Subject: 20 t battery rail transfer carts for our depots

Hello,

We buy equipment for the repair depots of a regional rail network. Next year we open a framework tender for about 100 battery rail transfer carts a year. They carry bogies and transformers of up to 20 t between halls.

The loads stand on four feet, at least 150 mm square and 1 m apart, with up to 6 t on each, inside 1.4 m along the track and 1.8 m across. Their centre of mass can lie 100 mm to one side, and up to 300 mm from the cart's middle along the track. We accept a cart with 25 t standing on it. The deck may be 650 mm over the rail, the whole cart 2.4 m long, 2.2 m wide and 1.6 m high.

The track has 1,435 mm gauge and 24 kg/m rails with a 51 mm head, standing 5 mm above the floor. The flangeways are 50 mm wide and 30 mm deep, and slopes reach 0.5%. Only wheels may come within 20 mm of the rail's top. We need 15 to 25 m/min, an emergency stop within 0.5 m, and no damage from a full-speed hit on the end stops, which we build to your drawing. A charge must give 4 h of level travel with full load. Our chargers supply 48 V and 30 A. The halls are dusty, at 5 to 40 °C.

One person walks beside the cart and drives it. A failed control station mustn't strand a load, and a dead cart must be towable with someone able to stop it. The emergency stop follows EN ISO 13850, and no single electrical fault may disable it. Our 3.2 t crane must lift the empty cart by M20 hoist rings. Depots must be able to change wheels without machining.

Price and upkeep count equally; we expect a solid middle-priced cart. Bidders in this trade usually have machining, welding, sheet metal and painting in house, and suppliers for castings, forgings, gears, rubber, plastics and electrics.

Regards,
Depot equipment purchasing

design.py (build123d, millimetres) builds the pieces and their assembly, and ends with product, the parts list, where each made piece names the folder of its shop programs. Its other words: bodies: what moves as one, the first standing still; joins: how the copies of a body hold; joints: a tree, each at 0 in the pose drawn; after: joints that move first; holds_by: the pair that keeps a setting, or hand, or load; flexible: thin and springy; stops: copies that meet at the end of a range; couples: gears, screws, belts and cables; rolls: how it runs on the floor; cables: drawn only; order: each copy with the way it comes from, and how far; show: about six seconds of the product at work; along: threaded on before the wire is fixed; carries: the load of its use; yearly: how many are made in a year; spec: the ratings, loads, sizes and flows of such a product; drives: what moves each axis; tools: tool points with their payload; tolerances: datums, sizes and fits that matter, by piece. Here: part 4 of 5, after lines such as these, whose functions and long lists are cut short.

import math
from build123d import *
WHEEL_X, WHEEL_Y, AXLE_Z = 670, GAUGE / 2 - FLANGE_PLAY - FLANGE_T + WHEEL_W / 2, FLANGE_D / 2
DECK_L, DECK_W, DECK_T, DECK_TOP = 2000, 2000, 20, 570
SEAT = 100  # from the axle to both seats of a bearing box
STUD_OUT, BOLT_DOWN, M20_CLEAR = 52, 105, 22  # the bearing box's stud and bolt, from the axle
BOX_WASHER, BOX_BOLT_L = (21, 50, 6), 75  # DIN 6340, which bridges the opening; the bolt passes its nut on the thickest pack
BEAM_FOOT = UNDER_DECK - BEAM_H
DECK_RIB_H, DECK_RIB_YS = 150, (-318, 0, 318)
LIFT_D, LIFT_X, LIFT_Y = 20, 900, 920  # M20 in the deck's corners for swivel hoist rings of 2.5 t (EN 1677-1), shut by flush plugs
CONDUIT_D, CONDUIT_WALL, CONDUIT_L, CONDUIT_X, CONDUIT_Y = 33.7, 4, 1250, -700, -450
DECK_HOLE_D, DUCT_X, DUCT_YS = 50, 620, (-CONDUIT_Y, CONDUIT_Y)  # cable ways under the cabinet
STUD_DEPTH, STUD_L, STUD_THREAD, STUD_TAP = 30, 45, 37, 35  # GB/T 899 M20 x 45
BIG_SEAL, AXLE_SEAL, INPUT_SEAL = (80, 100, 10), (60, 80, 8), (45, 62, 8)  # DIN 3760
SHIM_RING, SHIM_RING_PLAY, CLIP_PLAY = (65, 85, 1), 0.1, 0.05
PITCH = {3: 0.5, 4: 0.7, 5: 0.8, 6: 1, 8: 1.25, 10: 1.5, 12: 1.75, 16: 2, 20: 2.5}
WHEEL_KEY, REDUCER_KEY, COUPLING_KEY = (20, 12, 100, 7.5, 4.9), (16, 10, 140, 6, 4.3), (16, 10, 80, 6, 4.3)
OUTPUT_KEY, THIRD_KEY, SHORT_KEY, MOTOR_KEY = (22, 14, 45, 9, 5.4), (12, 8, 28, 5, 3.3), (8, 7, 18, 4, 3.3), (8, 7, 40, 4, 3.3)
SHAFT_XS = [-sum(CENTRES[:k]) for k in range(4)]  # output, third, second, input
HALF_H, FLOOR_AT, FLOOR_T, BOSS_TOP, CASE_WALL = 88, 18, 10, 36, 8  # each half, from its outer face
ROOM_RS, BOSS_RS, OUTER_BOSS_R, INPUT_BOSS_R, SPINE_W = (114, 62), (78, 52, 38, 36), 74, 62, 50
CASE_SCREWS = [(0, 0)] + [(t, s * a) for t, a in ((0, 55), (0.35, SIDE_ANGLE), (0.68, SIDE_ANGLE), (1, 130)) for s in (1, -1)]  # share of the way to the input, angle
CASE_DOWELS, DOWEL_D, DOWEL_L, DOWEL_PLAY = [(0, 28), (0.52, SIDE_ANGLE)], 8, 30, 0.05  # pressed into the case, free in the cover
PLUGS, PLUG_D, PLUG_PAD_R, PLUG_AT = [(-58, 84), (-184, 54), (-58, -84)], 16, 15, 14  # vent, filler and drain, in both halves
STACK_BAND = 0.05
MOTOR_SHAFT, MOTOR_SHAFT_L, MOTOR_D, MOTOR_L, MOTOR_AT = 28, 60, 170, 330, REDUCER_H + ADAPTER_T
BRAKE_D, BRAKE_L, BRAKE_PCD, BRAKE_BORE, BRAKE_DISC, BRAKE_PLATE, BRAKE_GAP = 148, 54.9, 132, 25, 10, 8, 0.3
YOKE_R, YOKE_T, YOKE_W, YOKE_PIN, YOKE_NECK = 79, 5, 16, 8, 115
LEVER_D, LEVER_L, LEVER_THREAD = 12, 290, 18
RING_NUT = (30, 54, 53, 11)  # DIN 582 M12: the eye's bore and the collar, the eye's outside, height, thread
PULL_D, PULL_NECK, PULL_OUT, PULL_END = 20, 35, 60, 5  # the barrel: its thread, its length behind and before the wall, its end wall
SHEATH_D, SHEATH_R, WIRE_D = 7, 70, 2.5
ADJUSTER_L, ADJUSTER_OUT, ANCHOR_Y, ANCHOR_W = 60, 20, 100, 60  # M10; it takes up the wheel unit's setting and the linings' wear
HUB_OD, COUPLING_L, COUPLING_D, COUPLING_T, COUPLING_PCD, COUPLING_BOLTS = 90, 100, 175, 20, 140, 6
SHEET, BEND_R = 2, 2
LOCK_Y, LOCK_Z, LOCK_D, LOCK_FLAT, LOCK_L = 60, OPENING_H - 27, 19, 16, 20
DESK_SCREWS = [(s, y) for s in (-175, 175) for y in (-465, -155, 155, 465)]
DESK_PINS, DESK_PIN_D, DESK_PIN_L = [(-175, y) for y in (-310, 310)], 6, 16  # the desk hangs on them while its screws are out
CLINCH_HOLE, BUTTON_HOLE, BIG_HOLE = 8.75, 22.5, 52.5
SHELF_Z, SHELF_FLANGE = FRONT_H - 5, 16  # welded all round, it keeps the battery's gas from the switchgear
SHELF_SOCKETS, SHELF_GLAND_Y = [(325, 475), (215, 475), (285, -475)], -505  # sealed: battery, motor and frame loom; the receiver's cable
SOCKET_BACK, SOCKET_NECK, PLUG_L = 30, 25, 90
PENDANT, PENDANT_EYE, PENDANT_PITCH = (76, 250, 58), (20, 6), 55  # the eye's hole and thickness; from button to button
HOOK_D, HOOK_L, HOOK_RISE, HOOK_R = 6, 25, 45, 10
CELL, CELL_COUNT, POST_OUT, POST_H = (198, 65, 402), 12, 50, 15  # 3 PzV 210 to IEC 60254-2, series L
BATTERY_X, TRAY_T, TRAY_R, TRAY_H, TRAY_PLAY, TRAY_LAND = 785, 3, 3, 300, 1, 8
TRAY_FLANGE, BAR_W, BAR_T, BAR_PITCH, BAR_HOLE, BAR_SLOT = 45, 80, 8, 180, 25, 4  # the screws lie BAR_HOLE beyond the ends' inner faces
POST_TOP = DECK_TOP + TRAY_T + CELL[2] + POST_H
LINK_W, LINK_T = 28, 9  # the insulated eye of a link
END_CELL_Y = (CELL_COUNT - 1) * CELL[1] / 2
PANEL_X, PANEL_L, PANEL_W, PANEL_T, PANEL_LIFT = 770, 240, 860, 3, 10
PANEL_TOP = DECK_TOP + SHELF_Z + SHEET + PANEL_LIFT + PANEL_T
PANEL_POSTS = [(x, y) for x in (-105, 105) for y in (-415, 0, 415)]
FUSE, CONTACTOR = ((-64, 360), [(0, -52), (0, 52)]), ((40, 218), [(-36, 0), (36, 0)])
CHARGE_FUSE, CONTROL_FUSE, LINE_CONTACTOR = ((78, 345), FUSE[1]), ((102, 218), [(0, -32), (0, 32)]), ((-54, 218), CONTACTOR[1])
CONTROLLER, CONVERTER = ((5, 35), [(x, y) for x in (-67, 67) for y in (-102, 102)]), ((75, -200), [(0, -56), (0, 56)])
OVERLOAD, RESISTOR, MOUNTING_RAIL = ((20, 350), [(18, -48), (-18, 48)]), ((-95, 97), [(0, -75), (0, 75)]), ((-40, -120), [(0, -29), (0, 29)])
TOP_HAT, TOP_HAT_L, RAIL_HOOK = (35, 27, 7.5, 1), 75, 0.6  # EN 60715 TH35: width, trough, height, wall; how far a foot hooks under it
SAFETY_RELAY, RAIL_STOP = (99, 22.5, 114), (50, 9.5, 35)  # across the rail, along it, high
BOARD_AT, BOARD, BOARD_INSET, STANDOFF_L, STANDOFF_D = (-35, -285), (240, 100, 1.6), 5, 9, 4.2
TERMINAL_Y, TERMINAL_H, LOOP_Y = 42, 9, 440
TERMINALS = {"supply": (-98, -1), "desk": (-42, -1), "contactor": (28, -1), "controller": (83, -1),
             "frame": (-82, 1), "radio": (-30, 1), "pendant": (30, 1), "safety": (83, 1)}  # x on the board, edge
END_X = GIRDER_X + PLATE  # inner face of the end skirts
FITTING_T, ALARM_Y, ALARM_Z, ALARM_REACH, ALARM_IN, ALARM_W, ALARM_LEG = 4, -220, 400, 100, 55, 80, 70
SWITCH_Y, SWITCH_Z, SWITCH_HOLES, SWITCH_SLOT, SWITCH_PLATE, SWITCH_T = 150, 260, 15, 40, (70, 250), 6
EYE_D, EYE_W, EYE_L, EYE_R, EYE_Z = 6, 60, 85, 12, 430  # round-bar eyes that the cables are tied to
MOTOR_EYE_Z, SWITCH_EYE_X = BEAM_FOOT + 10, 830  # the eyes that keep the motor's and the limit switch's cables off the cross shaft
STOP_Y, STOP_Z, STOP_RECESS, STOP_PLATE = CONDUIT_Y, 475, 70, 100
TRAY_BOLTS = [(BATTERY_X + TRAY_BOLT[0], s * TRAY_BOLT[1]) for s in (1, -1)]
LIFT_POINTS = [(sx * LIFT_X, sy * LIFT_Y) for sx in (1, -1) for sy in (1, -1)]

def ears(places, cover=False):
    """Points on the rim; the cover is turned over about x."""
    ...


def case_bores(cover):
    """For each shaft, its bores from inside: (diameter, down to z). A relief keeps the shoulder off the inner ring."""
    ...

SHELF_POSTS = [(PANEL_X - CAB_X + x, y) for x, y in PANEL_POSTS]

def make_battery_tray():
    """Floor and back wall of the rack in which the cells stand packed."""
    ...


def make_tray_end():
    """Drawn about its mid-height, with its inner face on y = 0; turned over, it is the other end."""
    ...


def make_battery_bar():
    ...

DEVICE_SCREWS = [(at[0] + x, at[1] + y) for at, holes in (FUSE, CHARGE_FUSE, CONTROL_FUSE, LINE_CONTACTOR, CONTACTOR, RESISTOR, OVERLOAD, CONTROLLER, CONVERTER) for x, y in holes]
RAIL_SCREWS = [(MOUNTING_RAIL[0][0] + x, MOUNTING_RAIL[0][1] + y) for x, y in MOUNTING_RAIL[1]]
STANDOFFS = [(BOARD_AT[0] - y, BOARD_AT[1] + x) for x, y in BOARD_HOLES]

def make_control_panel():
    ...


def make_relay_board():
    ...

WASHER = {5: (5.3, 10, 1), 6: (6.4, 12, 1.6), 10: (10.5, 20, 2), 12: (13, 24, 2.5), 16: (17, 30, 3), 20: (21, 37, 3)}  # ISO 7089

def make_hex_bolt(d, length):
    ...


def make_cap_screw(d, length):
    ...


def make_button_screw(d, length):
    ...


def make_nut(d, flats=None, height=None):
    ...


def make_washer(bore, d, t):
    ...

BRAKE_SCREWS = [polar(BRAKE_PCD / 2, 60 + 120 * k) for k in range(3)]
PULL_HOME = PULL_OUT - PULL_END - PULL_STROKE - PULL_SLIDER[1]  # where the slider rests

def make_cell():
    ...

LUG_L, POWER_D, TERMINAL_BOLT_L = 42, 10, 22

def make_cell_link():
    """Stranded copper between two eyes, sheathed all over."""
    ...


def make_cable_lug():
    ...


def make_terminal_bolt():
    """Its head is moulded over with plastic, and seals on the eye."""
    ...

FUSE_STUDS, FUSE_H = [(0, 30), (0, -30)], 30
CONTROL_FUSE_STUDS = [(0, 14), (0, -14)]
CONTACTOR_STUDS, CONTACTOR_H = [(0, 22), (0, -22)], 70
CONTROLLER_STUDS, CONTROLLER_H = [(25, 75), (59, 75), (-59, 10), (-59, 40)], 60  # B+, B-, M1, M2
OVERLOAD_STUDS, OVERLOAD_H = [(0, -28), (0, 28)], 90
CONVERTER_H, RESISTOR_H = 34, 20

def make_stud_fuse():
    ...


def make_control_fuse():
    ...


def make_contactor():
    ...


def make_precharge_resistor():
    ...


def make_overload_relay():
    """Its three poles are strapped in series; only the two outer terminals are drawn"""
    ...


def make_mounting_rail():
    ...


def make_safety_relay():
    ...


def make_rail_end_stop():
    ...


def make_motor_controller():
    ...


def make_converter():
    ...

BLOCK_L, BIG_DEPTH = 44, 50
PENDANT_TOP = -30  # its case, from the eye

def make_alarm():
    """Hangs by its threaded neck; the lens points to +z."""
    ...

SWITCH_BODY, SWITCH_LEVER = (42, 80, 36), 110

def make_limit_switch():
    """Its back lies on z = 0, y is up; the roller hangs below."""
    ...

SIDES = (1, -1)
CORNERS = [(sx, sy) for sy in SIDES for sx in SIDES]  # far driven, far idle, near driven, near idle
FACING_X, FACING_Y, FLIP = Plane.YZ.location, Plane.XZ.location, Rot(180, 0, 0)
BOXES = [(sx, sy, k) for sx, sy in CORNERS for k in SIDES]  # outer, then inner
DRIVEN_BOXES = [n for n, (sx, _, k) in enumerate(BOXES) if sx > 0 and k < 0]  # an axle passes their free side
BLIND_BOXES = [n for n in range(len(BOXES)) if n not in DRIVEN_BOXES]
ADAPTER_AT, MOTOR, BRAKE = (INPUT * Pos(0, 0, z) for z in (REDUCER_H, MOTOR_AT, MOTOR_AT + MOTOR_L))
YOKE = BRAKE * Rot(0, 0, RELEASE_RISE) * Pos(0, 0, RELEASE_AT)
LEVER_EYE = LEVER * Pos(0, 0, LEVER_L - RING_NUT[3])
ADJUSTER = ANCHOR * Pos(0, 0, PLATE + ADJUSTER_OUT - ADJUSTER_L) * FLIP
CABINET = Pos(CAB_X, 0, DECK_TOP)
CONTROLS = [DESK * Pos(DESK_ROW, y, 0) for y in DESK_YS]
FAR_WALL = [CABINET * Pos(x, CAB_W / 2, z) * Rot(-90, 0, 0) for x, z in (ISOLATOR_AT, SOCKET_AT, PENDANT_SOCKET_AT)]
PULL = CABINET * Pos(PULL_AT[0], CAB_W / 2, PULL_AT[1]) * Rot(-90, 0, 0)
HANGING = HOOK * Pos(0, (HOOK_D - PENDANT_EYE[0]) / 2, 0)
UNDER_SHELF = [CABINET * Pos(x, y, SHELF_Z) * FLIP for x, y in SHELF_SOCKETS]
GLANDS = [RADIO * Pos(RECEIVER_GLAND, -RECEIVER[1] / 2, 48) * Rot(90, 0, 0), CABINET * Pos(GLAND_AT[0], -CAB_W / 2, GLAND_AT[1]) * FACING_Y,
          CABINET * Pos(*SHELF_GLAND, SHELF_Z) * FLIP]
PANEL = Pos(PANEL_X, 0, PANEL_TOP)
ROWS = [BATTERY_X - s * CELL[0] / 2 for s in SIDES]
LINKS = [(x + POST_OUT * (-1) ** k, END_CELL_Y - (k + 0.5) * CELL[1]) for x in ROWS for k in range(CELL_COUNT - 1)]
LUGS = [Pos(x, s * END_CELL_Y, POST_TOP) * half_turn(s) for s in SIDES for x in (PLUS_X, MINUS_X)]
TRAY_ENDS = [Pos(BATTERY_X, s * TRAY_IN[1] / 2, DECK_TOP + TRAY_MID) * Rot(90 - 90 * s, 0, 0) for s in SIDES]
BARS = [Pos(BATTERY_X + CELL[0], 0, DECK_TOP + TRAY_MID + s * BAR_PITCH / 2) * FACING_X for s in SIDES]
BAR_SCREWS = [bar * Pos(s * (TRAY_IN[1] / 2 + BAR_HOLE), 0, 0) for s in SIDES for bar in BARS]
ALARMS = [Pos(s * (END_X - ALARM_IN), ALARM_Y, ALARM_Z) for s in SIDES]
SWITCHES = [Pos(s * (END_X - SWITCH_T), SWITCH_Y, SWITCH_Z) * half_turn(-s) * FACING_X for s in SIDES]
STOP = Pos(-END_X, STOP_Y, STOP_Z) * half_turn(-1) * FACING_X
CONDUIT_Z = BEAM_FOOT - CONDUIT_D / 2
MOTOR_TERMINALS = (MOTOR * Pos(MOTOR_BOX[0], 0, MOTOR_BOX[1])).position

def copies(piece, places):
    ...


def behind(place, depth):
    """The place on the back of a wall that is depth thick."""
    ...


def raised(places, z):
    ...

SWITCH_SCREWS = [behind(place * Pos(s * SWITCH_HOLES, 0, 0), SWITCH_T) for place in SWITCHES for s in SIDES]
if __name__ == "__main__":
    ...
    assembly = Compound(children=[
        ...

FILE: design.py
        *copies(make_washer(6, CLINCH_HOLE, SHEET + PANEL_LIFT), [CABINET * Pos(x, y, SHELF_Z) for x, y in SHELF_POSTS]),  # Panel standoff
        *copies(make_cap_screw(6, 12), [PANEL * Pos(place) for place in PANEL_POSTS]),  # Panel screw
        PANEL * Pos(0, 0, -PANEL_T) * make_control_panel(),  # Control panel-1
        PANEL * Pos(FUSE[0]) * make_stud_fuse(),  # Main fuse-1
        PANEL * Pos(CHARGE_FUSE[0]) * make_stud_fuse(),  # Charge fuse-1
        PANEL * Pos(CONTROL_FUSE[0]) * make_control_fuse(),  # Control fuse-1
        PANEL * Pos(LINE_CONTACTOR[0]) * make_contactor(),  # Line contactor-1
        PANEL * Pos(CONTACTOR[0]) * make_contactor(),  # Main contactor-1
        PANEL * Pos(RESISTOR[0]) * make_precharge_resistor(),  # Precharge resistor-1
        PANEL * Pos(OVERLOAD[0]) * make_overload_relay(),  # Overload relay-1
        PANEL * Pos(MOUNTING_RAIL[0]) * make_mounting_rail(),  # Mounting rail-1
        PANEL * Pos(MOUNTING_RAIL[0]) * make_safety_relay(),  # Safety relay-1
        *copies(make_rail_end_stop(), [PANEL * Pos(MOUNTING_RAIL[0]) * Pos(0, s * (SAFETY_RELAY[1] + RAIL_STOP[1]) / 2, 0) for s in SIDES]),  # Rail end stop
        PANEL * Pos(CONTROLLER[0]) * make_motor_controller(),  # Motor controller-1
        PANEL * Pos(CONVERTER[0]) * make_converter(),  # Converter-1
        *copies(make_cap_screw(5, 10), [PANEL * Pos(x, y, 4) for x, y in DEVICE_SCREWS] + [PANEL * Pos(x, y, TOP_HAT[3]) for x, y in RAIL_SCREWS]),  # Device screw
        *copies(make_washer(3, STANDOFF_D, PANEL_T + STANDOFF_L), [PANEL * Pos(x, y, -PANEL_T) for x, y in STANDOFFS]),  # Board standoff
        PANEL * Pos(*BOARD_AT, STANDOFF_L) * Rot(0, 0, 90) * make_relay_board(),  # Relay board-1
        *copies(make_cap_screw(3, 6), [PANEL * Pos(x, y, STANDOFF_L + BOARD[2]) for x, y in STANDOFFS]),  # Board screw

        Pos(BATTERY_X, 0, DECK_TOP) * make_battery_tray(),  # Battery tray-1
        *copies(make_tray_end(), TRAY_ENDS),  # Tray end
        *copies(make_nut(8, 14, 6.5), [behind(place, TRAY_T) for place in BAR_SCREWS]),  # Tray weld nut
        *copies(make_battery_bar(), BARS),  # Battery bar
        *copies(make_button_screw(8, 20), raised(BAR_SCREWS, BAR_T)),  # Bar screw, thread lock
        *copies(make_hex_bolt(12, 20), [Pos(x, y, DECK_TOP + TRAY_T) for x, y in TRAY_BOLTS]),  # Tray bolt, thread lock
        *copies(make_cell(), [Pos(x, END_CELL_Y - k * CELL[1], DECK_TOP + TRAY_T) for x in ROWS for k in range(CELL_COUNT)]),  # Battery cell
        *copies(make_cell_link(), [Pos(x, y, POST_TOP) for x, y in LINKS]),  # Cell link
        *copies(make_cable_lug(), LUGS),  # Cable lug
        *copies(make_terminal_bolt(), [Pos(x, y + s * CELL[1] / 2, POST_TOP + LINK_T) for x, y in LINKS for s in SIDES] + raised(LUGS, LINK_T)),  # Terminal bolt

        *copies(make_alarm(), [place * FLIP for place in ALARMS]),  # Alarm beacon
        *copies(make_limit_switch(), SWITCHES),  # Limit switch
        *copies(make_washer(*WASHER[5]), SWITCH_SCREWS),  # Switch washer
        *copies(make_cap_screw(5, 20), raised(SWITCH_SCREWS, WASHER[5][2])),  # Switch screw
    ])


# ---------------------------------------------------------------- the product


YELLOW, GREY, DARK, BLACK, BLUE = "#f0b000 paint", "#434c51 paint", "#32352f paint", "#141414 paint", "#2c5b8f paint"
S235, S355, DC01, C45 = "mild steel S235", "structural steel S355", "steel DC01", "steel C45"
GEAR_STEEL, AXLE_STEEL = "case-hardening steel 16MnCr5", "alloy steel 42CrMo4"

PX, NX, PY, NY, PZ, NZ, OFF_DESK = [1, 0, 0], [-1, 0, 0], [0, 1, 0], [0, -1, 0], [0, 0, 1], [0, 0, -1], [1, 0, 1]
LEVER_WAY, YOKE_AXIS = list(Plane(YOKE).x_dir), list(Plane(YOKE).y_dir)


def made(material, finish, *pieces, **more):
    return {name: {"folder": name.lower().replace(" ", "_").replace("-", "_"), "material": material, "finish": finish, **more} for name in pieces}


def bought(name, material, finish, grams, *threads):
    return {"bought": name, "material": material, "finish": finish, "grams": grams, **({"threads": list(threads)} if threads else {})}


def thread(male, d, pitch, start, end, at=(0, 0)):
    return {"male": male, "d": d, "pitch": pitch, "from": [*at, start], "to": [*at, end]}


def bearing(piece, name, grams):
    return {f"{piece} {part} ring": bought(name, "bearing steel 100Cr6", "ground steel", round(grams * share)) for part, share in (("inner", 0.3), ("outer", 0.7))}


def key(size, grams):
    return bought("parallel key DIN6885 A {} x {} x {}, steel C45".format(*size), C45, "bright steel", grams)


def seal(size, grams):
    return bought("rotary shaft seal {} x {} x {}, type A, nbr".format(*size), "rubber", "black rubber", grams)


def control(name, finish, grams, d=22, depth=16):
    return bought(name, "PA6", finish, grams, thread(True, d, 1.5, 0, -depth))


def switch(operator, contacts, name, finish, grams):
    """One unit in two parts, which meet through the panel."""
    return {operator: control(name, finish, grams), contacts: bought(name, "PA6", "black plastic", 22, thread(False, 22, 1.5, 0, 18))}


def named(piece, *numbers):
    return [f"{piece}-{n}" for n in numbers]


def run(piece, first, count):
    return named(piece, *range(first, first + count))


def joined(how, firsts, seconds):
    """Each of the first with each of the second."""
    return [[a, b, how] for a in firsts for b in seconds]


def paired(how, firsts, seconds):
    return [[a, b, how] for a, b in zip(firsts, seconds)]


def put(what, way=None, travel=0, **more):
    return {"put": [what] if isinstance(what, str) else what, **({"from": way, "travel": travel} if way else {}), **more}


def each(several, *way, **more):
    return [put(one, *way, **more) for one in several]


def rings(piece, *numbers):
    return named(f"{piece} inner ring", *numbers) + named(f"{piece} outer ring", *numbers)


def along(way, s):
    return [s * v for v in way]


AXLES = ["Long drive axle-1", "Idle axle-1", "Short drive axle-1", "Idle axle-2"]
FREE_CAPS = [f"Drive cap-{DRIVEN_BOXES.index(n) + 1}" if n in DRIVEN_BOXES else f"Blind cap-{BLIND_BOXES.index(n) + 1}" for n in range(len(BOXES))]
END_SKIRTS, DOORS = ["Drive end skirt-1", "Idle end skirt-1"], ["Far door-1", "Near door-1"]
CAP_BOLT, TRAY_SCREW, BAR_SCREW = "Cap bolt, thread lock", "Tray bolt, thread lock", "Bar screw, thread lock"
LEADS = ("Battery", "Motor", "Loom")


def turning(unit):
    """What turns with a wheel."""
    return [AXLES[unit - 1], f"Wheel-{unit}", f"Wheel key-{unit}", f"Axle spacer-{unit}", *[copy for piece in ("Wheel bearing inner ring", "Shim ring", "Circlip") for copy in run(piece, 2 * unit - 1, 2)]]


def girder_welds(g):
    """MAG fillet welds of one box girder and what meets it."""
    inner, outer = webs = run("Girder web", 2 * g - 1, 2)
    welds = joined("weld", webs, run("Diaphragm", 4 * g - 3, 4) + run("Well diaphragm", 2 * g - 1, 2) + run("Girder end plate", 2 * g - 1, 2) + [f"Girder flange-{g}", "Deck plate-1"])
    for c in (2 * g - 1, 2 * g):
        plates, gussets, ribs = run("Corner plate", 2 * c - 1, 2), run("Short gusset", 2 * c - 1, 2), run("Heel rib", 2 * c - 1, 2)
        inner_ribs = run("Heel rib", 2 * len(CORNERS) + 2 * c - 1, 2)
        welds += paired("weld", plates, [outer, inner]) + joined("weld", plates, [f"Girder end plate-{c}"])
        welds += joined("weld", gussets + ribs, [outer, plates[0]]) + joined("weld", [f"Long gusset-{c}"], [outer, f"Girder flange-{g}", ribs[1]])
        welds += joined("weld", inner_ribs, [inner, plates[1]]) + joined("weld", [ribs[0], inner_ribs[0]], [f"Girder flange-{g}"])
        welds += joined("weld", gussets + [f"Long gusset-{c}"], [f"Side skirt-{g}", "Deck plate-1"]) + [[f"Girder end plate-{c}", END_SKIRTS[1 - c % 2], "weld"]]
    return welds + joined("weld", [inner], run("Cross beam", 1, 4)) + joined("weld", [f"Side skirt-{g}"], END_SKIRTS + ["Deck plate-1"])


def girder_steps(g):
    out, corners = along(PY, SIDES[g - 1]), ((2 * g - 1, 1), (2 * g, -1))
    return {"group": f"girder {g}", "steps": [
        put(f"Girder web-{2 * g - 1}"),
        put(run("Diaphragm", 4 * g - 3, 4) + run("Well diaphragm", 2 * g - 1, 2), out, 50),
        put(f"Girder web-{2 * g}", out, 50),
        put(f"Girder flange-{g}", NZ, 120),
        *[put(run("Corner plate", 2 * c - 1, 2), [sx, 0, -1], 400) for c, sx in corners],
        put(run("Long gusset", 2 * g - 1, 2) + run("Short gusset", 4 * g - 3, 4), out, 60),
        put(run("Heel rib", 4 * g - 3, 4), out, 150), put(run("Heel rib", 2 * len(CORNERS) + 4 * g - 3, 4), along(out, -1), 150),
        *[put(f"Girder end plate-{c}", along(PX, sx), 50) for c, sx in corners]]}


def wheel_unit_steps(unit):
    # The caps go on with flange sealant, the studs with thread lock, and each box is filled with grease; none of these is drawn
    # A fitting cone on the journal leads each wheel seal's lip onto its collar or spacer, and comes out before the bearing goes in
    groups, sy = [], CORNERS[unit - 1][1]
    steps = [put(AXLES[unit - 1]), put(f"Wheel key-{unit}", PX, 30), put(f"Wheel-{unit}", along(PY, sy), 200), put(f"Axle spacer-{unit}", along(PY, sy), 80)]
    for b in (2 * unit - 1, 2 * unit):
        out, driven = along(PY, sy * BOXES[b - 1][2]), b - 1 in DRIVEN_BOXES
        back, reach = along(out, -1), 500 if driven else 90
        groups += [{"group": f"seal cap {b}", "steps": [put(f"Seal cap-{b}"), put(f"Wheel seal-{b}", out, 30)]},
                   {"group": f"box {b}", "steps": [put(f"Bearing box-{b}"), put(f"@seal cap {b}", back, 30), put(run(CAP_BOLT, 3 * b - 2, 3), back, 30),
                                                   put(f"Box stud-{b}", PZ, 40), put(f"Grease nipple-{b}", along(PX, BOXES[b - 1][0]), 20)]}]
        if driven:
            groups.append({"group": f"drive cap {b}", "steps": [put(FREE_CAPS[b - 1]), put(f"Axle seal-{DRIVEN_BOXES.index(b - 1) + 1}", back, 30)]})
        steps += [put(f"@box {b}", out, reach), put(rings("Wheel bearing", b), out, reach), put(f"Shim ring-{b}", out, reach), put(f"Circlip-{b}", out, reach),
                  put(f"@drive cap {b}" if driven else FREE_CAPS[b - 1], out, reach), put(run(CAP_BOLT, 3 * len(BOXES) + 3 * b - 2, 3), out, 30)]
    return groups + [{"group": f"wheel unit {unit}", "steps": steps}]


def box_fixing_steps(b):
    # The wheels are lined up by wire and level: shims set height and skew, the openings the gauge. Then the nuts are drawn to 400 N m, with thread lock
    sx, sy, k = BOXES[b - 1]
    out, side = [0, sy * k * 70, 0], len(BOXES) + b
    below = {b: [[sx * 110, 0, 0], [0, 0, -350]] * (k < 0), side: []}
    packs = [{"group": f"shim pack {n}", "steps": [put(f"{first}-{b}"), put(f"{second}-{b}", way, 20)]}
             for n, first, second, way in ((b, "Box shim", "Fine box shim", PZ), (side, "Medium box shim", "Thin box shim", along(PX, sx)))]
    shims = (each([f"@shim pack {n}" for n in (b, side)], along(PY, sy), 70) if k > 0 else
             [put(f"@shim pack {n}", path=[[0, -sy * 75, 0], way]) for n, way in ((b, [sx * 400, 0, 0]), (side, [0, 0, -200]))])
    return [put(f"Box bolt-{b}", along(PX, sx), 240), *packs, *shims,
            *[put(f"{piece}-{n}", path=[along(way, lift), out, *below[n]]) for n, way in ((b, PZ), (side, along(NX, sx))) for piece, lift in (("Box washer", 31), ("Box nut", 25))]]


# Each shaft gets its gear and both bearings on the press, by a sleeve on the inner ring. The gears overhang their neighbours' bearings, so the four shafts
# are stood in mesh in a nest, and the case is slid over their outer rings, which are free in its H7 seats; turned over, it takes the cover
# Cover and adapter go on with flange sealant, screws and set screws with thread lock, and oil is filled to the level plug; none is drawn
REDUCER_STEPS = [
    {"group": "third shaft", "steps": [put("Third shaft-1"), put("Third key-1", PX, 20), put("Third gear-1", PY, 70), put("Third spacer-1", PY, 40),
                                       put(rings("Third bearing", 1), PY, 40), put(rings("Third bearing", 2), NY, 40)]},
    {"group": "second shaft", "steps": [put("Second shaft-1"), put("Short key-1", PX, 20), put("Second gear-1", NY, 80), put("Second spacer-1", NY, 60),
                                        put(rings("Second bearing", 2), NY, 40), put(rings("Second bearing", 1), PY, 40)]},
    {"group": "output shaft", "steps": [put("Hollow shaft-1"), put("Output key-1", NX, 30), put("Output gear-1", PY, 145), put("Output spacer-1", PY, 95),
                                        put(rings("Output bearing", 1), PY, 50), put(rings("Output bearing", 2), NY, 50)]},
    {"group": "input shaft", "steps": [put("Input shaft-1"), put(rings("Tail bearing", 1), PY, 40), put(rings("Input bearing", 1), NY, 70)]},
    {"group": "case", "steps": [put("Reducer case-1"), put("Torque bush-1", NY, 70), put(run("Case dowel", 1, 2), NY, 30)]},
    {"group": "adapter", "steps": [put("Motor adapter-1"), put("Input seal-1", PY, 30)]},
    {"group": "brake motor", "steps": [put(["Motor stator-1", "Motor rotor-1"]), put(["Motor key-1", "Short key-2"], PX, 130),
                                       put(["Brake body-1", "Brake plate-1", "Brake disc-1", "Brake yoke-1"], NY, 40), put(run("Brake screw", 1, 3), NY, 70)]},
    {"group": "reducer", "steps": [
        put("@output shaft"), *each(["@third shaft", "@second shaft", "@input shaft"], NX, 80), put("@case", PY, 120), put("Reducer cover-1", NY, 120),
        put(run("Case screw", 1, len(CASE_SCREWS)), NY, 130),
        put(["Output seal-1", *run("Oil plug", 4, 3)], PY, 40), put(["Output seal-2", *run("Oil plug", 1, 3), "Breather-1"], NY, 40),
        put("@adapter", NY, 60), put(run("Adapter screw", 1, 4), NY, 60), put("@brake motor", NY, 80), put(run("Motor bolt", 1, 4), NY, 50)]},
    {"group": "near drive", "steps": [put("@wheel unit 3"), put("Coupling key-4", PX, 30), put("Flange coupling-2", PY, 110), put("Set screw-2", PX, 50)]},
    {"group": "cross shaft", "steps": [put("Cross shaft-1"), put(run("Coupling key", 2, 2), PX, 30),
                                       *[put([f"Gear coupling hub-{k}", f"Gear coupling sleeve-{k}"], along(PY, s), 110) for k, s in enumerate(SIDES, 1)]]},
    {"group": "driven wheelset", "steps": [
        put("@wheel unit 1"), put(["Reducer key-1", "Coupling key-1"], PX, 30), put("@reducer", NY, 300), put("Flange coupling-1", NY, 110), put("Set screw-1", PX, 50),
        put("@cross shaft", NY, 30), put("@near drive", NY, 30),
        *[put(run(piece, COUPLING_BOLTS * k + 3 * row + 1, 3), path=[[0, -way * s * travel, 0], [0, 0, way * s * up * 250]])
          for k, s in enumerate(SIDES) for piece, way, travel in (("Coupling bolt", 1, 70), ("Coupling nut", -1, 30)) for row, up in enumerate(SIDES)]]}]

# The frame is welded upside down in a jig and painted before anything is bolted to it; the steps show it upright
FRAME_STEPS = [
    girder_steps(1), girder_steps(2),
    put("@girder 1"), put(run("Cross beam", 1, 2), NY, 50), put(run("Deck rib", 1, 3), PZ, 160),
    *[step for k, s in enumerate(SIDES) for step in (put(run("Notched rib", 3 * k + 1, 3), along(PX, s), 100), put(f"Cross beam-{k + 3}", path=[[s * 80, 0, 0], [0, 0, 220]]))],
    put("@girder 2", NY, 50), put(run("Deck rib", 4, 6), PZ, 160), put(["Conduit-1", "Torque bracket-1"], NZ, 50),
    put(named("Cable eye", 1, 2, 5), PX, 400), put(named("Cable eye", 3, 4, 6), NZ, 400),
    *[put(skirt, along(PX, s), 50) for skirt, s in zip(END_SKIRTS, SIDES)], *[put(f"Side skirt-{k + 1}", along(PY, s), 50) for k, s in enumerate(SIDES)],
    put(run("Alarm bracket", 1, 2) + run("Switch bracket", 1, 2) + run("Towing eye", 1, 2) + ["Stop plate-1"], PZ, 340), put("Deck plate-1", PZ, 50), put("Sheath bracket-1", NZ, 520),
    *[step for c, (sx, _) in enumerate(CORNERS, 1) for step in (put(f"Buffer-{c}", along(PX, sx), 80), put(f"Buffer nut-{c}", path=[[-sx * 40, 0, 0], [0, 0, -200]]))],
    put("Torque bush-2", NY, 70), put(run("Lifting plug", 1, len(LIFT_POINTS)), PZ, 30), put(run("Deck grommet", 1, 2), PZ, 30), *[put(f"Conduit grommet-{k + 1}", path=[[s * 25, 0, 0], [0, 0, -350]]) for k, s in enumerate(SIDES)]]


def under_shelf(part):
    return [put(f"{lead} {part}-1", path=[[0, 0, -120], [0, math.copysign(60, -y), 0], [0, 0, -400]]) for lead, (_, y) in zip(LEADS, SHELF_SOCKETS)]


CABINET_STEPS = [
    {"group": "shelf", "steps": [put("Shelf-1"), put(run("Panel standoff", 1, len(PANEL_POSTS)), NZ, 40)]},
    {"group": "panel", "steps": [
        put("Control panel-1"), put(run("Board standoff", 1, len(STANDOFFS)), NZ, 20),
        put(["Main fuse-1", "Charge fuse-1", "Control fuse-1", "Line contactor-1", "Main contactor-1", "Precharge resistor-1", "Overload relay-1",
             "Motor controller-1", "Converter-1", "Mounting rail-1", "Relay board-1"], PZ, 20),
        put(run("Device screw", 1, len(DEVICE_SCREWS + RAIL_SCREWS)) + run("Board screw", 1, len(STANDOFFS)), PZ, 110), put("Safety relay-1", PZ, 20), put(run("Rail end stop", 1, 2), PZ, 120)]},
    {"group": "desk", "steps": [
        put("Desk panel-1"), put(["Key switch-1", "Speed potentiometer-1", "Charge display-1", "Emergency stop button-1"], OFF_DESK, 60),
        put(["Key switch contacts-1", "Potentiometer nut-1", "Panel nut-1", "Stop button contacts-1"], along(OFF_DESK, -1), 60)]},
    *[{"group": wall, "steps": [put(wall + "-1"), put(named("Weld nut", k, k + 2, k + 4), PZ, 20)]} for k, wall in ((1, "Far side"), (2, "Near side"))],
    *[{"group": f"door {k}", "steps": [put(door), put(run("Hinge socket half", 2 * k - 1, 2) + run("Hinge pin half", 2 * k - 1, 2), along(PY, s), 20), put([f"Lock barrel-{k}"], PX, 30),
                                       put(f"Lock nut-{k}", NX, 30), put(f"Lock plug-{k}", NX, 30)]} for k, (door, s) in enumerate(zip(DOORS, SIDES), 1)],
    {"group": "cabinet", "steps": [
        put("Cabinet hood-1"), *each(run("Clinch nut", 1, len(DESK_SCREWS)), along(OFF_DESK, -1), 20), put(run("Desk pin", 1, len(DESK_PINS)), along(OFF_DESK, -1), 30), put("@shelf", NZ, 520),
        put("@Near side", NY, 60), put("@Far side", PY, 60), put("Pendant hook-1", PY, 30), put("Door frame-1", PX, 30), *[put(f"@door {k}", path=[[0, 0, -10], [60, 0, 0]]) for k in (1, 2)],
        *under_shelf("socket"), put("Cable gland-3", path=[[0, 0, -60], [0, 60, 0], [0, 0, -460]]), put("Pendant socket-1", PY, 60),
        *[put(f"Panel nut-{k}", path=[[0, 0, 40], [-60, math.copysign(80, -y), 0], [300, 0, 300]]) for k, (_, y) in enumerate(SHELF_SOCKETS, 4)],
        put("Gland nut-4", path=[[0, 0, 60], [0, 110, 0], [300, 0, 300]]), put("Pendant socket nut-1", path=[[0, -110, 0], [300, 0, 300]]),
        put(["Release barrel-1", "Release handle-1"], PY, 50), put("Release barrel nut-1", path=[[0, -70, 0], [0, 0, -460]]),
        *under_shelf("plug"), put("@panel", path=[[0, 0, 20], [300, 0, 300]]),
        *[put(f"Panel screw-{k}", path=[[0, 0, 100], [300, 0, 300]]) for k in range(1, len(PANEL_POSTS) + 1)],
        put(["Battery isolator-1", "Charge socket-1"], PY, 60), *each(run("Panel nut", 2, 2), path=[[0, -110, 0], [300, 0, 300]]),
        put(["Radio receiver-1", "Cable gland-2"], NY, 30), put("Hanger bolt-1", NY, 100), *each(["Hanger nut-1", "Receiver bolt-1", "Gland nut-1"], path=[[0, 70, 0], [0, 0, -380]]), put("Cable gland-1", NZ, 20),
        put("Desk gasket-1", OFF_DESK, 20), put(run("Gasket stop", 1, len(DESK_SCREWS)), OFF_DESK, 20), put("@desk", OFF_DESK, 80), put(run("Desk screw", 1, len(DESK_SCREWS)), OFF_DESK, 30)]},
    *[{"group": f"tray end {k}", "steps": [put(f"Tray end-{k}"), put(run("Tray weld nut", 2 * k - 1, 2), NX, 20)]} for k in (1, 2)],
    {"group": "tray", "steps": [put("Battery tray-1"), *each(["@tray end 1", "@tray end 2"], PZ, 320)]},
    put("@tray", PZ, 20), put(run(TRAY_SCREW, 1, 2), PZ, 30), *each(run("Battery cell", 1, 2 * CELL_COUNT), PX, 420),
    put(run("Battery bar", 1, 2), PX, 30), put(run(BAR_SCREW, 1, 4), PX, 30),
    put(run("Cell link", 1, len(LINKS)) + run("Cable lug", 1, 4), PZ, 40), put(run("Terminal bolt", 1, 4 * CELL_COUNT), PZ, 40),
    put("@cabinet", PZ, 460), *each(run("Cabinet washer", 1, 6) + run("Cabinet bolt", 1, 6), NZ, 60),
    *[put(piece, path=[[0, way, 0], [100, 0, 0], [0, 0, -280]]) for piece, way in (("Sheath adjuster-1", -45), ("Adjuster nut-1", 35), ("Adjuster nut-2", -25))],
    put("Pendant plug-1", PY, 40), put("Pendant-1", path=[[0, 0, (PENDANT_EYE[0] - HOOK_D) / 2], [0, HOOK_L - PENDANT_EYE[1] / 2, 0], [0, 40, 40]])]


def cable(d, finish, *corners, r=None, ends=("frame", "frame")):
    """Straight runs between corners on the frame, with bends of radius r, or else a little over three diameters. ends: the bodies that it is fast to."""
    r, points = r or 3.2 * d, [Vector(c) for c in corners]
    ways = [(b - a).normalized() for a, b in zip(points, points[1:])]
    through = [(points[0], ways[0])]
    for p, a, b in zip(points[1:], ways, ways[1:]):
        half = math.radians(a.get_angle(b)) / 2
        through += [(p - a * r * math.tan(half), a), (p + (b - a).normalized() * r * (1 / math.cos(half) - 1), (a + b).normalized()), (p + b * r * math.tan(half), b)]
    through.append((points[-1], ways[-1]))
    bodies = [ends[0], *["frame"] * (len(through) - 2), ends[1]]
    return {"d": d, "finish": finish, "through": [[body, [round(v, 2) for v in p], [round(v, 4) for v in way]] for body, (p, way) in zip(bodies, through)]}


def stud(unit, place, high):
    """The top of a power terminal on the panel."""
    return Vector(PANEL_X + unit[0][0] + place[0], unit[0][1] + place[1], PANEL_TOP + high + 10)


def terminal(name):
    """The top of a socket on the relay board."""
    x, edge = TERMINALS[name]
    return Vector(PANEL_X + BOARD_AT[0] - edge * TERMINAL_Y, BOARD_AT[1] + x, PANEL_TOP + STANDOFF_L + BOARD[2] + TERMINAL_H)


def legs(start, *moves):
    """Corners from a start; each move sets some of x, y and z."""
    corners = [Vector(start)]
    for move in moves:
        corners.append(Vector(*[move.get(axis, was) for axis, was in zip("xyz", corners[-1])]) if isinstance(move, dict) else Vector(move))
    return corners


def harness():
    red, black, grey = "red rubber", "black rubber", "grey rubber"
    fuse_in, fuse_out = (stud(FUSE, p, FUSE_H) for p in FUSE_STUDS)
    charge_in, charge_out = (stud(CHARGE_FUSE, p, FUSE_H) for p in FUSE_STUDS)
    line_in, line_out = (stud(LINE_CONTACTOR, p, CONTACTOR_H) for p in CONTACTOR_STUDS)
    main_in, main_out = (stud(CONTACTOR, p, CONTACTOR_H) for p in CONTACTOR_STUDS)
    overload_in, overload_out = (stud(OVERLOAD, p, OVERLOAD_H) for p in OVERLOAD_STUDS)
    line_coil, main_coil, overload, resistor, safety = ((PANEL * Pos(*unit[0], z)).position for unit, z in (
        (LINE_CONTACTOR, 35), (CONTACTOR, 35), (OVERLOAD, 35), (RESISTOR, RESISTOR_H), (MOUNTING_RAIL, 80)))
    control_in, control_out = (stud(CONTROL_FUSE, p, FUSE_H) for p in CONTROL_FUSE_STUDS)
    plus, minus, *armature = (stud(CONTROLLER, p, CONTROLLER_H) for p in CONTROLLER_STUDS)
    lugs = [(place * Pos(0, LUG_L, LINK_T / 2)).position for place in LUGS]
    isolator, socket = ((place * Pos(0, 0, -BIG_DEPTH)).position for place in FAR_WALL[:2])
    (battery_top, motor_top, loom_top, pendant_back), (battery_plug, motor_plug, loom_plug, pendant_plug) = (
        [(place * Pos(0, 0, z)).position for place in (*UNDER_SHELF, FAR_WALL[2])] for z in (-SOCKET_BACK, PLUG_L))
    pendant = (HANGING * Pos(0, PENDANT_TOP - PENDANT[1], PENDANT[2] / 2)).position
    blocks = [[(place * Pos(0, s * half, -BLOCK_L + 6)).position for s in (-1, 1)] for place, half in zip(CONTROLS, (15, 26, 11, 15))]
    key_back, behind_key = ((CONTROLS[3] * Pos(0, 0, -SHEET - BLOCK_L - z)).position for z in (0, 25))
    converter, arch, low_arch, lane = Vector(PANEL_X + CONVERTER[0][0], CONVERTER[0][1], PANEL_TOP + 15), plus.Z + 45, terminal("supply").Z + 42, PANEL_X + 40
    motor, radio_out, radio_in = MOTOR_TERMINALS, (GLANDS[0] * Pos(0, 0, -9)).position, GLANDS[1].position
    brake, apart = (BRAKE * Pos(0, 45, BRAKE_L)).position, Vector(POWER_D / 2 + 1, 0, 0)

    def down(x, y, z):
        """From the loom's plug through the deck; x and y are the cable's place in the bundle."""
        return legs(loom_plug + (x, y, 0), {"z": DECK_TOP + 250}, (DUCT_X + x, CONDUIT_Y + y, DECK_TOP + 80), {"z": z})

    def on(corners, *moves):
        return corners + legs(corners[-1], *moves)[1:]

    def to_alarm(corners, s):
        rise = [{"y": DECK_RIB_YS[0] + 20}] if s > 0 else [{"y": ALARM_Y}, {"z": ALARM_Z + 60}]
        return on(corners, *rise, (s * (END_X - ALARM_IN), ALARM_Y, ALARM_Z + 60), {"z": ALARM_Z + 14})

    def to_switch(corners, s):
        across = [{"y": DECK_RIB_YS[0]}, {"x": SWITCH_EYE_X, "y": DECK_RIB_YS[1]}] if s > 0 else [{"y": SWITCH_Y}]
        return on(corners, *across, {"x": s * (END_X - SWITCH_T - SWITCH_BODY[2] / 2), "y": SWITCH_Y}, {"z": SWITCH_Z + SWITCH_BODY[1] / 2})

    def to_converter(corners):
        return on(corners, {"y": converter.Y + 85}, {"z": converter.Z}, {"y": converter.Y + 47})

    def ducted(x, up, beyond):
        return on(down(x, 0, CONDUIT_Z + up), {"x": CONDUIT_X - beyond})

    barrel, adjuster, slider = (PULL * Pos(0, 0, -PULL_NECK)).position, ADJUSTER.position, (PULL * Pos(0, 0, PULL_HOME)).position
    eye, duct = (LEVER_EYE * Pos(RING_NUT[1] / 2, 0, RING_NUT[2] - RING_NUT[1] / 2)).position, DUCT_YS[0] - 14
    sheath = legs(barrel, {"y": duct - 10}, (DUCT_X, duct, DECK_TOP + 70), {"z": EYE_Z - 25}, adjuster + (0, 70, 0), adjuster)
    high_arch = overload_in.Z + 36

    return [
        # 25 mm2: battery, its plug, fuse, isolator, line and main contactor, controller, overload relay, the motor's plug, motor
        *[cable(POWER_D, finish, *legs(lug, {"y": lug.Y + 35}, {"z": battery_plug.Z - drop}, {"x": end.X, "y": end.Y}, end))
          for lug, end, drop, finish in ((lugs[0], battery_plug + apart, 90, red), (lugs[1], battery_plug - apart, 50, black))],
        cable(POWER_D, black, *legs(lugs[2], {"y": lugs[2].Y - 33}, {"x": lugs[3].X}, lugs[3])),
        cable(POWER_D, red, *legs(battery_top - apart, {"z": fuse_in.Z + 35}, {"x": fuse_in.X, "y": fuse_in.Y}, fuse_in)),
        cable(POWER_D, black, *legs(battery_top + apart, {"z": minus.Z - 10}, {"y": minus.Y + 70}, (minus.X, minus.Y, arch + 20), minus)),
        cable(POWER_D, red, *legs(fuse_out, {"z": isolator.Z - 14}, {"x": isolator.X, "y": isolator.Y - 50}, {"y": isolator.Y})),
        cable(POWER_D, red, *legs(isolator + (0, 0, 14), {"y": isolator.Y - 50}, {"x": line_in.X, "y": line_in.Y}, line_in)),
        *[cable(POWER_D, red, *legs(start, {"z": arch}, {"x": end.X, "y": end.Y}, end)) for start, end in ((line_out, main_in), (main_out, plus))],
        cable(POWER_D, red, *legs(armature[0], {"z": high_arch}, {"x": PANEL_X + 5, "y": plus.Y}, {"x": overload_in.X, "y": overload_in.Y}, overload_in)),
        cable(POWER_D, red, *legs(overload_out, {"z": high_arch}, {"y": overload_out.Y + 55}, motor_top + apart + (0, 0, 30), motor_top + apart)),
        cable(POWER_D, black, *legs(armature[1], {"z": high_arch}, {"x": PANEL_X - 15, "y": plus.Y + 15}, {"y": overload_out.Y + 45}, motor_top - apart + (0, 0, 30), motor_top - apart)),
        *[cable(POWER_D, finish, *legs(motor_plug + apart * s, {"z": DECK_TOP + 200}, (DUCT_X + s * apart.X, DUCT_YS[0], DECK_TOP + 80), {"z": BEAM_FOOT + 20}, {"y": motor.Y + s * apart.X},
                                       {"z": BEAM_FOOT - 30}, {"x": motor.X + 40, "z": AXLE_Z}, {"x": motor.X})) for s, finish in zip(SIDES, (red, black))],
        # 10 mm2: charge socket, its fuse, the isolator's switched side; 2.5 mm2: converter, and the precharge resistor across the main contactor
        cable(7, red, *legs(socket + (10, 0, -10), {"y": socket.Y - 25}, (charge_in.X, charge_in.Y, charge_in.Z + 60), charge_in)),
        cable(7, red, *legs(charge_out, {"z": line_in.Z - 3}, {"x": main_in.X + 10, "y": line_in.Y + 50}, {"x": line_in.X}, line_in + (0, 8, -3))),
        cable(7, black, *legs(socket + (10, 0, 5), {"y": socket.Y - 80}, {"x": minus.X + 10, "y": main_in.Y + 40}, {"y": main_out.Y - 20, "z": minus.Z - 5}, minus + (0, 8, -5))),
        cable(4, red, *legs(line_in + (8, 0, -5), {"x": PANEL_X, "y": line_in.Y + 30}, {"x": control_in.X}, {"y": control_in.Y}, control_in)),
        cable(4, red, *to_converter(legs(control_out, {"z": control_out.Z + 20}, {"x": converter.X + 18, "y": minus.Y + 40}))),
        cable(4, black, *to_converter(legs(minus + (0, -8, -5), {"y": minus.Y - 30}, {"x": converter.X + 10, "y": minus.Y - 60}))),
        cable(4, red, *legs(resistor + (0, 58, 0), {"z": line_out.Z - 5}, line_out + (-6, -5, -5))),
        cable(4, red, *legs(resistor + (0, 43, 0), {"z": main_out.Z - 5}, {"x": PANEL_X - 10, "y": main_out.Y - 36}, main_out + (-6, -5, -5))),
        # multicore, 0.34 mm2 (supply, key, safety relay, brake and the loom 0.75 mm2); those to the desk have 350 mm to spare, so that it lifts off wired
        cable(6, grey, *legs(converter + (18, -47, 0), {"y": -LOOP_Y + 30}, {"z": main_in.Z}, {"x": behind_key.X, "y": behind_key.Y - 60, "z": behind_key.Z}, behind_key, key_back)),
        cable(6, grey, *legs(terminal("supply"), {"z": low_arch}, {"x": converter.X}, {"z": converter.Z}, {"y": converter.Y - 47})),
        cable(8, grey, *legs(terminal("controller"), {"z": low_arch + 10}, {"x": lane - 10, "y": CONTROLLER[0][1] - 150}, {"z": PANEL_TOP + 15}, {"y": CONTROLLER[0][1] - 92})),
        cable(10, grey, *legs(terminal("safety"), {"z": safety.Z}, {"x": safety.X - 110, "y": safety.Y - 65}, {"y": safety.Y}, {"x": safety.X - SAFETY_RELAY[0] / 2})),
        cable(6, grey, *legs(terminal("contactor"), {"z": plus.Z + 20}, {"x": PANEL_X + 20, "y": safety.Y}, {"x": PANEL_X, "y": line_coil.Y - 20}, {"z": line_coil.Z}, {"x": line_coil.X + 27})),
        cable(6, grey, line_coil + (27, 20, 0), main_coil + (-27, 20, 0)),
        cable(5, grey, *legs(main_coil + (-10, 35, 0), {"y": overload.Y - 40})),
        cable(9, grey, *legs(terminal("desk"), {"z": low_arch + 60}, {"x": lane, "y": -LOOP_Y - 20}, {"x": blocks[0][0].X, "z": blocks[0][0].Z}, blocks[0][0])),
        *[cable(8, grey, a[1], b[0]) for a, b in zip(blocks, blocks[1:])],
        cable(5, grey, *legs(blocks[-1][1], {"y": socket.Y - 70}, (socket.X - 5, socket.Y - 20, socket.Z + 18), {"y": socket.Y})),
        cable(7, black, *legs(terminal("radio"), {"z": arch}, {"x": radio_in.X, "y": SHELF_GLAND_Y}, {"z": radio_in.Z}, {"y": radio_out.Y}, {"x": radio_out.X, "z": radio_in.Z - 26}, radio_out)),
        cable(7, grey, *legs(terminal("pendant"), {"z": low_arch}, {"x": PANEL_X - PANEL_L / 2 - 10}, {"y": pendant_back.Y - 70}, {"x": pendant_back.X, "z": pendant_back.Z}, pendant_back)),
        # the pendant's lead is a coiled one, 5 m when drawn out
        cable(9, black, *legs(pendant_plug, {"y": pendant_plug.Y + 35}, {"z": DECK_TOP + 60}, {"x": pendant.X, "y": pendant.Y}, pendant)),
        cable(10, grey, *legs(terminal("frame"), {"z": low_arch + 5}, {"x": loom_top.X, "y": loom_top.Y}, loom_top)),
        cable(6, grey, *on(down(0, 10, EYE_Z - 30), {"y": DECK_RIB_YS[0], "z": AXLE_Z + 130}, brake - (0, 45, 0), brake)),
        cable(5, grey, *on(ducted(12, 6, 100), {"z": STOP_Z}, (STOP * Pos(0, 0, -FITTING_T - BLOCK_L)).position)),
        cable(5, grey, *to_switch(down(6, 0, BEAM_FOOT + 5), 1)),
        cable(5, grey, *to_switch(ducted(0, -6, 70), -1)),
        cable(5, grey, *to_alarm(down(-6, 0, BEAM_FOOT + 25), 1)),
        cable(5, grey, *to_alarm(ducted(-12, 0, 35), -1)),
        # the brake's Bowden cable: its sheath, and the wire in it. The thimble and clamp on the lever's eye are left off
        cable(SHEATH_D, "black plastic", *sheath, r=SHEATH_R),
        cable(WIRE_D, "steel", slider, *sheath[1:-1], eye, r=SHEATH_R, ends=("release handle", "release lever")),
    ]


def case_tolerances(cover):
    """Bearing seats, their shoulders and the dowel holes are placed from the joint face and the output bearing's seat."""
    seats, dowels = [[x, 0, BOSS_TOP - 5] for x in SHAFT_XS], [[x, y, HALF_H - 5] for x, y in ears(CASE_DOWELS, cover)]
    shoulders = [[x, d / 2 - 2 if floor else INPUT_BOSS_R - 8, floor] for x, ((d, floor), *_) in zip(SHAFT_XS, case_bores(cover))]
    return {"general": "ISO 2768-mK", "datums": [[ROOM_RS[0] + CASE_WALL / 2, 0, HALF_H], seats[0], dowels[1]],
            "features": [{"at": at, "size": "H7", "position": 0.05, "ra": 1.6} for at in seats + dowels] + [{"at": at, "place": STACK_BAND} for at in shoulders]}


def held_length(start, *ends, band=STACK_BAND):
    """Lengths in the chain that sets a shaft's end play, between faces given as (diameter, z)."""
    return {"general": "ISO 2768-mK", "datums": [[0, start[0] / 2, start[1]]], "features": [{"at": [0, d / 2, z], "place": band} for d, z in ends]}


def connector(lead, name, d, grams):
    """A socket in the wall and the plug that only it takes."""
    return {f"{lead} socket": bought(name, "PA6-GF30", "black plastic", grams, thread(True, d, 1.5, 0, -SOCKET_BACK), thread(True, d, 1.5, SOCKET_NECK, 5)),
            f"{lead} plug": bought(name, "PA6-GF30", "black plastic", grams, thread(False, d, 1.5, 8, SOCKET_NECK))}


POTENTIOMETER_NAME = "panel potentiometer 22 mm, 5k linear, with knob, ring nut and screw terminals"
MOTOR_NAME = "permanent-magnet DC traction motor 48 V 2.2 kW 1500 rpm 55 A, IP44, flange FF215, with suppression capacitors"
BRAKE_NAME = "spring-applied brake 23 N m, 24 V, bore 25, 148 x 54.9, with hand release and release microswitch"  # 1870 N m at the axle: under the drive's peak and the loaded wheels' grip
GEAR_COUPLING_NAME = "flexible half of a flanged gear coupling, 2240 N m, 1.5 degrees, bore 55 H7 with keyway, flange 175"
PULL_NAME = "Bowden pull cable with T-handle, non-locking, stroke 70, neck M20, wire 2.5 in a lined sheath"
HINGE_NAME, LOCK_NAME = "weld-on drop hinge, 100 long, 16 across and 20 high", "quarter-turn cabinet cam lock, barrel M19x1 and 20 long, tongue 35"
PAYLOAD_KG, DOOR_OPEN = 20000, 206  # an open door lies against the cabinet's corner

product = {
    "name": "Battery rail transfer cart, 20 t",
    "yearly": 100,
    "pieces": {
        **made(S235, YELLOW, "Deck plate", threads=[thread(False, d, PITCH[d], DECK_T, 0, at) for d, places in ((12, TRAY_BOLTS), (LIFT_D, LIFT_POINTS)) for at in places]),
        **made(S235, YELLOW, "Side skirt", "Drive end skirt", "Idle end skirt"),
        **made(S355, GREY, "Girder web", "Girder flange"),
        **made(S235, GREY, "Diaphragm", "Well diaphragm", "Corner plate", "Long gusset", "Short gusset", "Heel rib", "Girder end plate", "Cross beam", "Deck rib", "Notched rib",
               "Conduit", "Cable eye", "Torque bracket", "Torque arm", "Alarm bracket", "Switch bracket", "Sheath bracket", "Stop plate", "Towing eye"),
        **made(DC01, "blackened steel", "Box shim", "Fine box shim", "Medium box shim", "Thin box shim"),
        **made(S235, "zinc steel", "Release lever", threads=[thread(True, LEVER_D, PITCH[LEVER_D], *ends) for ends in ((0, LEVER_THREAD), (LEVER_L, LEVER_L - LEVER_THREAD))]),
        **made(AXLE_STEEL, BLACK, "Wheel"),  # poured as its casting grade G42CrMo4; the tread stays bare
        **made(AXLE_STEEL, "steel", "Long drive axle", "Short drive axle", "Idle axle", "Hollow shaft"),
        **made(C45, "steel", "Axle spacer", "Output spacer", "Third spacer", "Second spacer"),
        **made(C45, GREY, "Cross shaft", "Flange coupling"),
        **made("ductile iron", BLACK, "Bearing box", threads=[{"male": False, "d": 20, "pitch": 2.5, "from": [STUD_OUT, SEAT, 0], "to": [STUD_OUT, SEAT - STUD_TAP, 0]}]),
        **made("cast iron", BLACK, "Seal cap", "Blind cap", "Drive cap"),
        **made("cast iron", BLUE, "Reducer case", "Reducer cover", "Motor adapter"),
        **made(GEAR_STEEL, "steel", "Output gear", "Third gear", "Second gear", "Third shaft", "Second shaft", "Input shaft"),
        **made(DC01, DARK, "Cabinet hood", "Near side", "Far side", "Shelf", "Far door", "Near door", "Desk panel"),
        **made(S235, DARK, "Door frame", "Pendant hook"),
        **made(S235, BLACK, "Battery tray", "Tray end", "Battery bar"),
        **made("galvanised steel DX51D", "zinc steel", "Control panel"),
        **made("rubber EPDM", "black rubber", "Desk gasket"),
        **made("FR4", "green", "Relay board"),
        **bearing("Wheel bearing", "spherical roller bearing 22213, 65 x 120 x 31, C 198 kN, C0 216 kN", 1550),
        **bearing("Output bearing", "ball bearing 6016, 80 x 125 x 22", 850),
        **bearing("Third bearing", "ball bearing 6307, 35 x 80 x 21", 460),
        **bearing("Second bearing", "BEARING 6205", 130),
        **bearing("Tail bearing", "BEARING 6204", 106),
        **bearing("Input bearing", "ball bearing 6009, 45 x 75 x 16", 245),
        "Wheel seal": seal(BIG_SEAL, 62), "Output seal": seal(BIG_SEAL, 62), "Axle seal": seal(AXLE_SEAL, 38), "Input seal": seal(INPUT_SEAL, 25),
        "Wheel key": key(WHEEL_KEY, 180), "Reducer key": key(REDUCER_KEY, 170), "Coupling key": key(COUPLING_KEY, 75), "Output key": key(OUTPUT_KEY, 97),
        "Third key": key(THIRD_KEY, 19), "Short key": key(SHORT_KEY, 7), "Motor key": key(MOTOR_KEY, 17),
        "Circlip": {**bought("shaft circlip DIN 471 65 x 2.5, groove 62 x 2.65", "spring steel", "blackened spring steel", 18), "flexible": True},
        "Shim ring": bought("shim ring {} x {} x {}, steel, DIN 988, from a set of 0.1, 0.2, 0.3, 0.5 and 1".format(*SHIM_RING), "steel strip, cold rolled", "steel", 18),
        "Grease nipple": bought("cone-head grease fitting M10x1", "zinc steel", "blackened steel", 6, thread(True, 10, 1, 0, -5.5)),
        "Oil plug": bought("screw plug DIN908 M16x1.5 with bonded seal", S235, "zinc steel", 24, thread(True, PLUG_D, 1.5, 0, -12)),
        "Breather": bought("gearbox breather valve M16x1.5 with seal", "brass", "brass", 45, thread(True, PLUG_D, 1.5, 0, -12)),
        "Torque bush": bought("rubber-metal bush 20 x 50 x 50 / 56", "steel sleeves bonded to rubber", "blackened steel", 400),
        "Gear coupling hub": bought(GEAR_COUPLING_NAME, C45, "steel", 2050), "Gear coupling sleeve": bought(GEAR_COUPLING_NAME, C45, GREY, 4000),
        "Buffer": bought("polyurethane crane buffer 125 x 100, 1.23 kJ in 75 mm, stud M16", "polyurethane on a steel plate", "#c8281e plastic", 1100, thread(True, 16, 2, 0, -42)),

        **{piece: {"bought": name} for piece, name in {
            CAP_BOLT: "ISO4017 M10x25", "Case dowel": "ISO2338 8x30", "Case screw": "ISO4762 M8x35", "Adapter screw": "ISO4762 M10x30",
            "Motor bolt": "ISO4017 M12x40", "Brake screw": "ISO4762 M6x65", "Torque bolt": "ISO4017 M20x110", "Torque nut": "ISO7040 M20", "Buffer nut": "ISO7040 M16",
            "Set screw": "ISO4026 M10x12", "Coupling bolt": "ISO4017 M12x60", "Coupling nut": "ISO7040 M12", "Cabinet bolt": "ISO4017 M12x40", "Cabinet washer": "ISO7089 M12",
            "Clinch nut": "CLINCH M6", "Desk screw": "ISO7380 M6x12", "Hanger bolt": "ISO4017 M6x25", "Hanger nut": "ISO7040 M6", "Receiver bolt": "ISO4017 M6x12",
            "Device screw": "ISO4762 M5x10", "Board screw": "ISO4762 M3x6", TRAY_SCREW: "ISO4017 M12x20", "Desk pin": "STUD M6x16",
            "Gasket stop": "ISO7089 M6", "Switch washer": "ISO7089 M5", "Adjuster nut": "ISO4032 M10", BAR_SCREW: "ISO7380 M8x20",
            "Switch screw": "ISO4762 M5x20", "Panel standoff": "STANDOFF M6x12", "Panel screw": "ISO4762 M6x12", "Board standoff": "STANDOFF M3x12"}.items()},
        # 400 N m draws stud and bolt to 100 to 125 kN; class 8.8 is proved at 147 kN
        "Box stud": bought(f"double-end stud GB/T 899 M20 x {STUD_L}, class 8.8", "bolt steel 23MnB4", GREY, 165,
                           thread(True, 20, PITCH[20], 0, -STUD_THREAD), thread(True, 20, PITCH[20], -STUD_L - STUD_DEPTH, -STUD_L)),
        **{piece: {"bought": name, "finish": GREY} for piece, name in {"Box bolt": f"ISO4017 M20x{BOX_BOLT_L} class 8.8", "Box nut": "ISO4032 M20x2.5 class 8"}.items()},
        "Box washer": bought("heavy washer DIN 6340 {} x {} x {}, hardened".format(*BOX_WASHER), C45, GREY, 76),
        "Lifting plug": {"bought": "ISO4026 M20x20", "finish": YELLOW},  # with a nylon locking patch
        "Motor stator": bought(MOTOR_NAME, "steel, iron and copper", BLUE, 31000, *[thread(False, 6, 1, MOTOR_L, MOTOR_L - 16, at) for at in BRAKE_SCREWS]),
        "Motor rotor": bought(MOTOR_NAME, "steel and copper", "copper", 15000),
        "Brake body": bought(BRAKE_NAME, S235, "zinc steel", 2828),
        "Brake plate": bought(BRAKE_NAME, S235, "nitrided grey steel", 957),
        "Brake disc": bought(BRAKE_NAME, "steel hub, aluminium disc with linings", "black linings", 415),
        "Brake yoke": bought(BRAKE_NAME, S235, "zinc steel", 260, {"male": False, "d": LEVER_D, "pitch": PITCH[LEVER_D], "from": [YOKE_NECK, 0, 0], "to": [YOKE_NECK - LEVER_THREAD - 4, 0, 0]}),
        "Lever eye": bought("ring nut DIN582 M12, steel C15E, zinc-plated", "steel C15E", "zinc steel", 160, thread(False, LEVER_D, PITCH[LEVER_D], 0, RING_NUT[3])),
        "Release barrel": bought(PULL_NAME, "zinc steel", "zinc steel", 140, thread(True, PULL_D, 1.5, 0, -PULL_NECK)),
        "Release handle": bought(PULL_NAME, "stainless steel, with a PA6 grip", "#d01810 plastic", 80),
        "Release barrel nut": bought(PULL_NAME, "zinc steel", "zinc steel", 15, thread(False, PULL_D, 1.5, 0, 6)),
        "Sheath adjuster": bought("Bowden cable adjuster M10 x 60, for a 7 mm sheath", "zinc steel", "zinc steel", 30, thread(True, 10, PITCH[10], 0, -ADJUSTER_L)),
        "Hinge pin half": bought(HINGE_NAME, S235, DARK, 112), "Hinge socket half": bought(HINGE_NAME, S235, DARK, 66),
        "Lock barrel": bought(LOCK_NAME, "zinc die-cast", "chrome", 18, thread(True, LOCK_D, 1, 0, -LOCK_L)),
        "Lock plug": bought(LOCK_NAME, "zinc die-cast, with a zinc steel cam", "zinc steel", 23),
        "Lock nut": bought(LOCK_NAME, "zinc steel", "zinc steel", 3, thread(False, LOCK_D, 1, 0, 3)),
        **connector("Battery", "round connector, 2 poles 150 A, keyed, IP67, neck M52, socket with pins", 52, 260),
        **connector("Motor", "round connector, 2 poles 150 A, keyed, IP67, neck M52, plug with pins", 52, 260),
        **connector("Loom", "round connector, 14 poles 10 A, keyed, IP67, neck M52", 52, 150),
        **connector("Pendant", "round connector, 9 poles 5 A, keyed, IP67, neck M22", 22, 35),
        "Pendant socket nut": bought("hex lock nut M22x1.5, 27 across flats, 6 high", "PA6", "black plastic", 2, thread(False, 22, 1.5, 0, 6)),
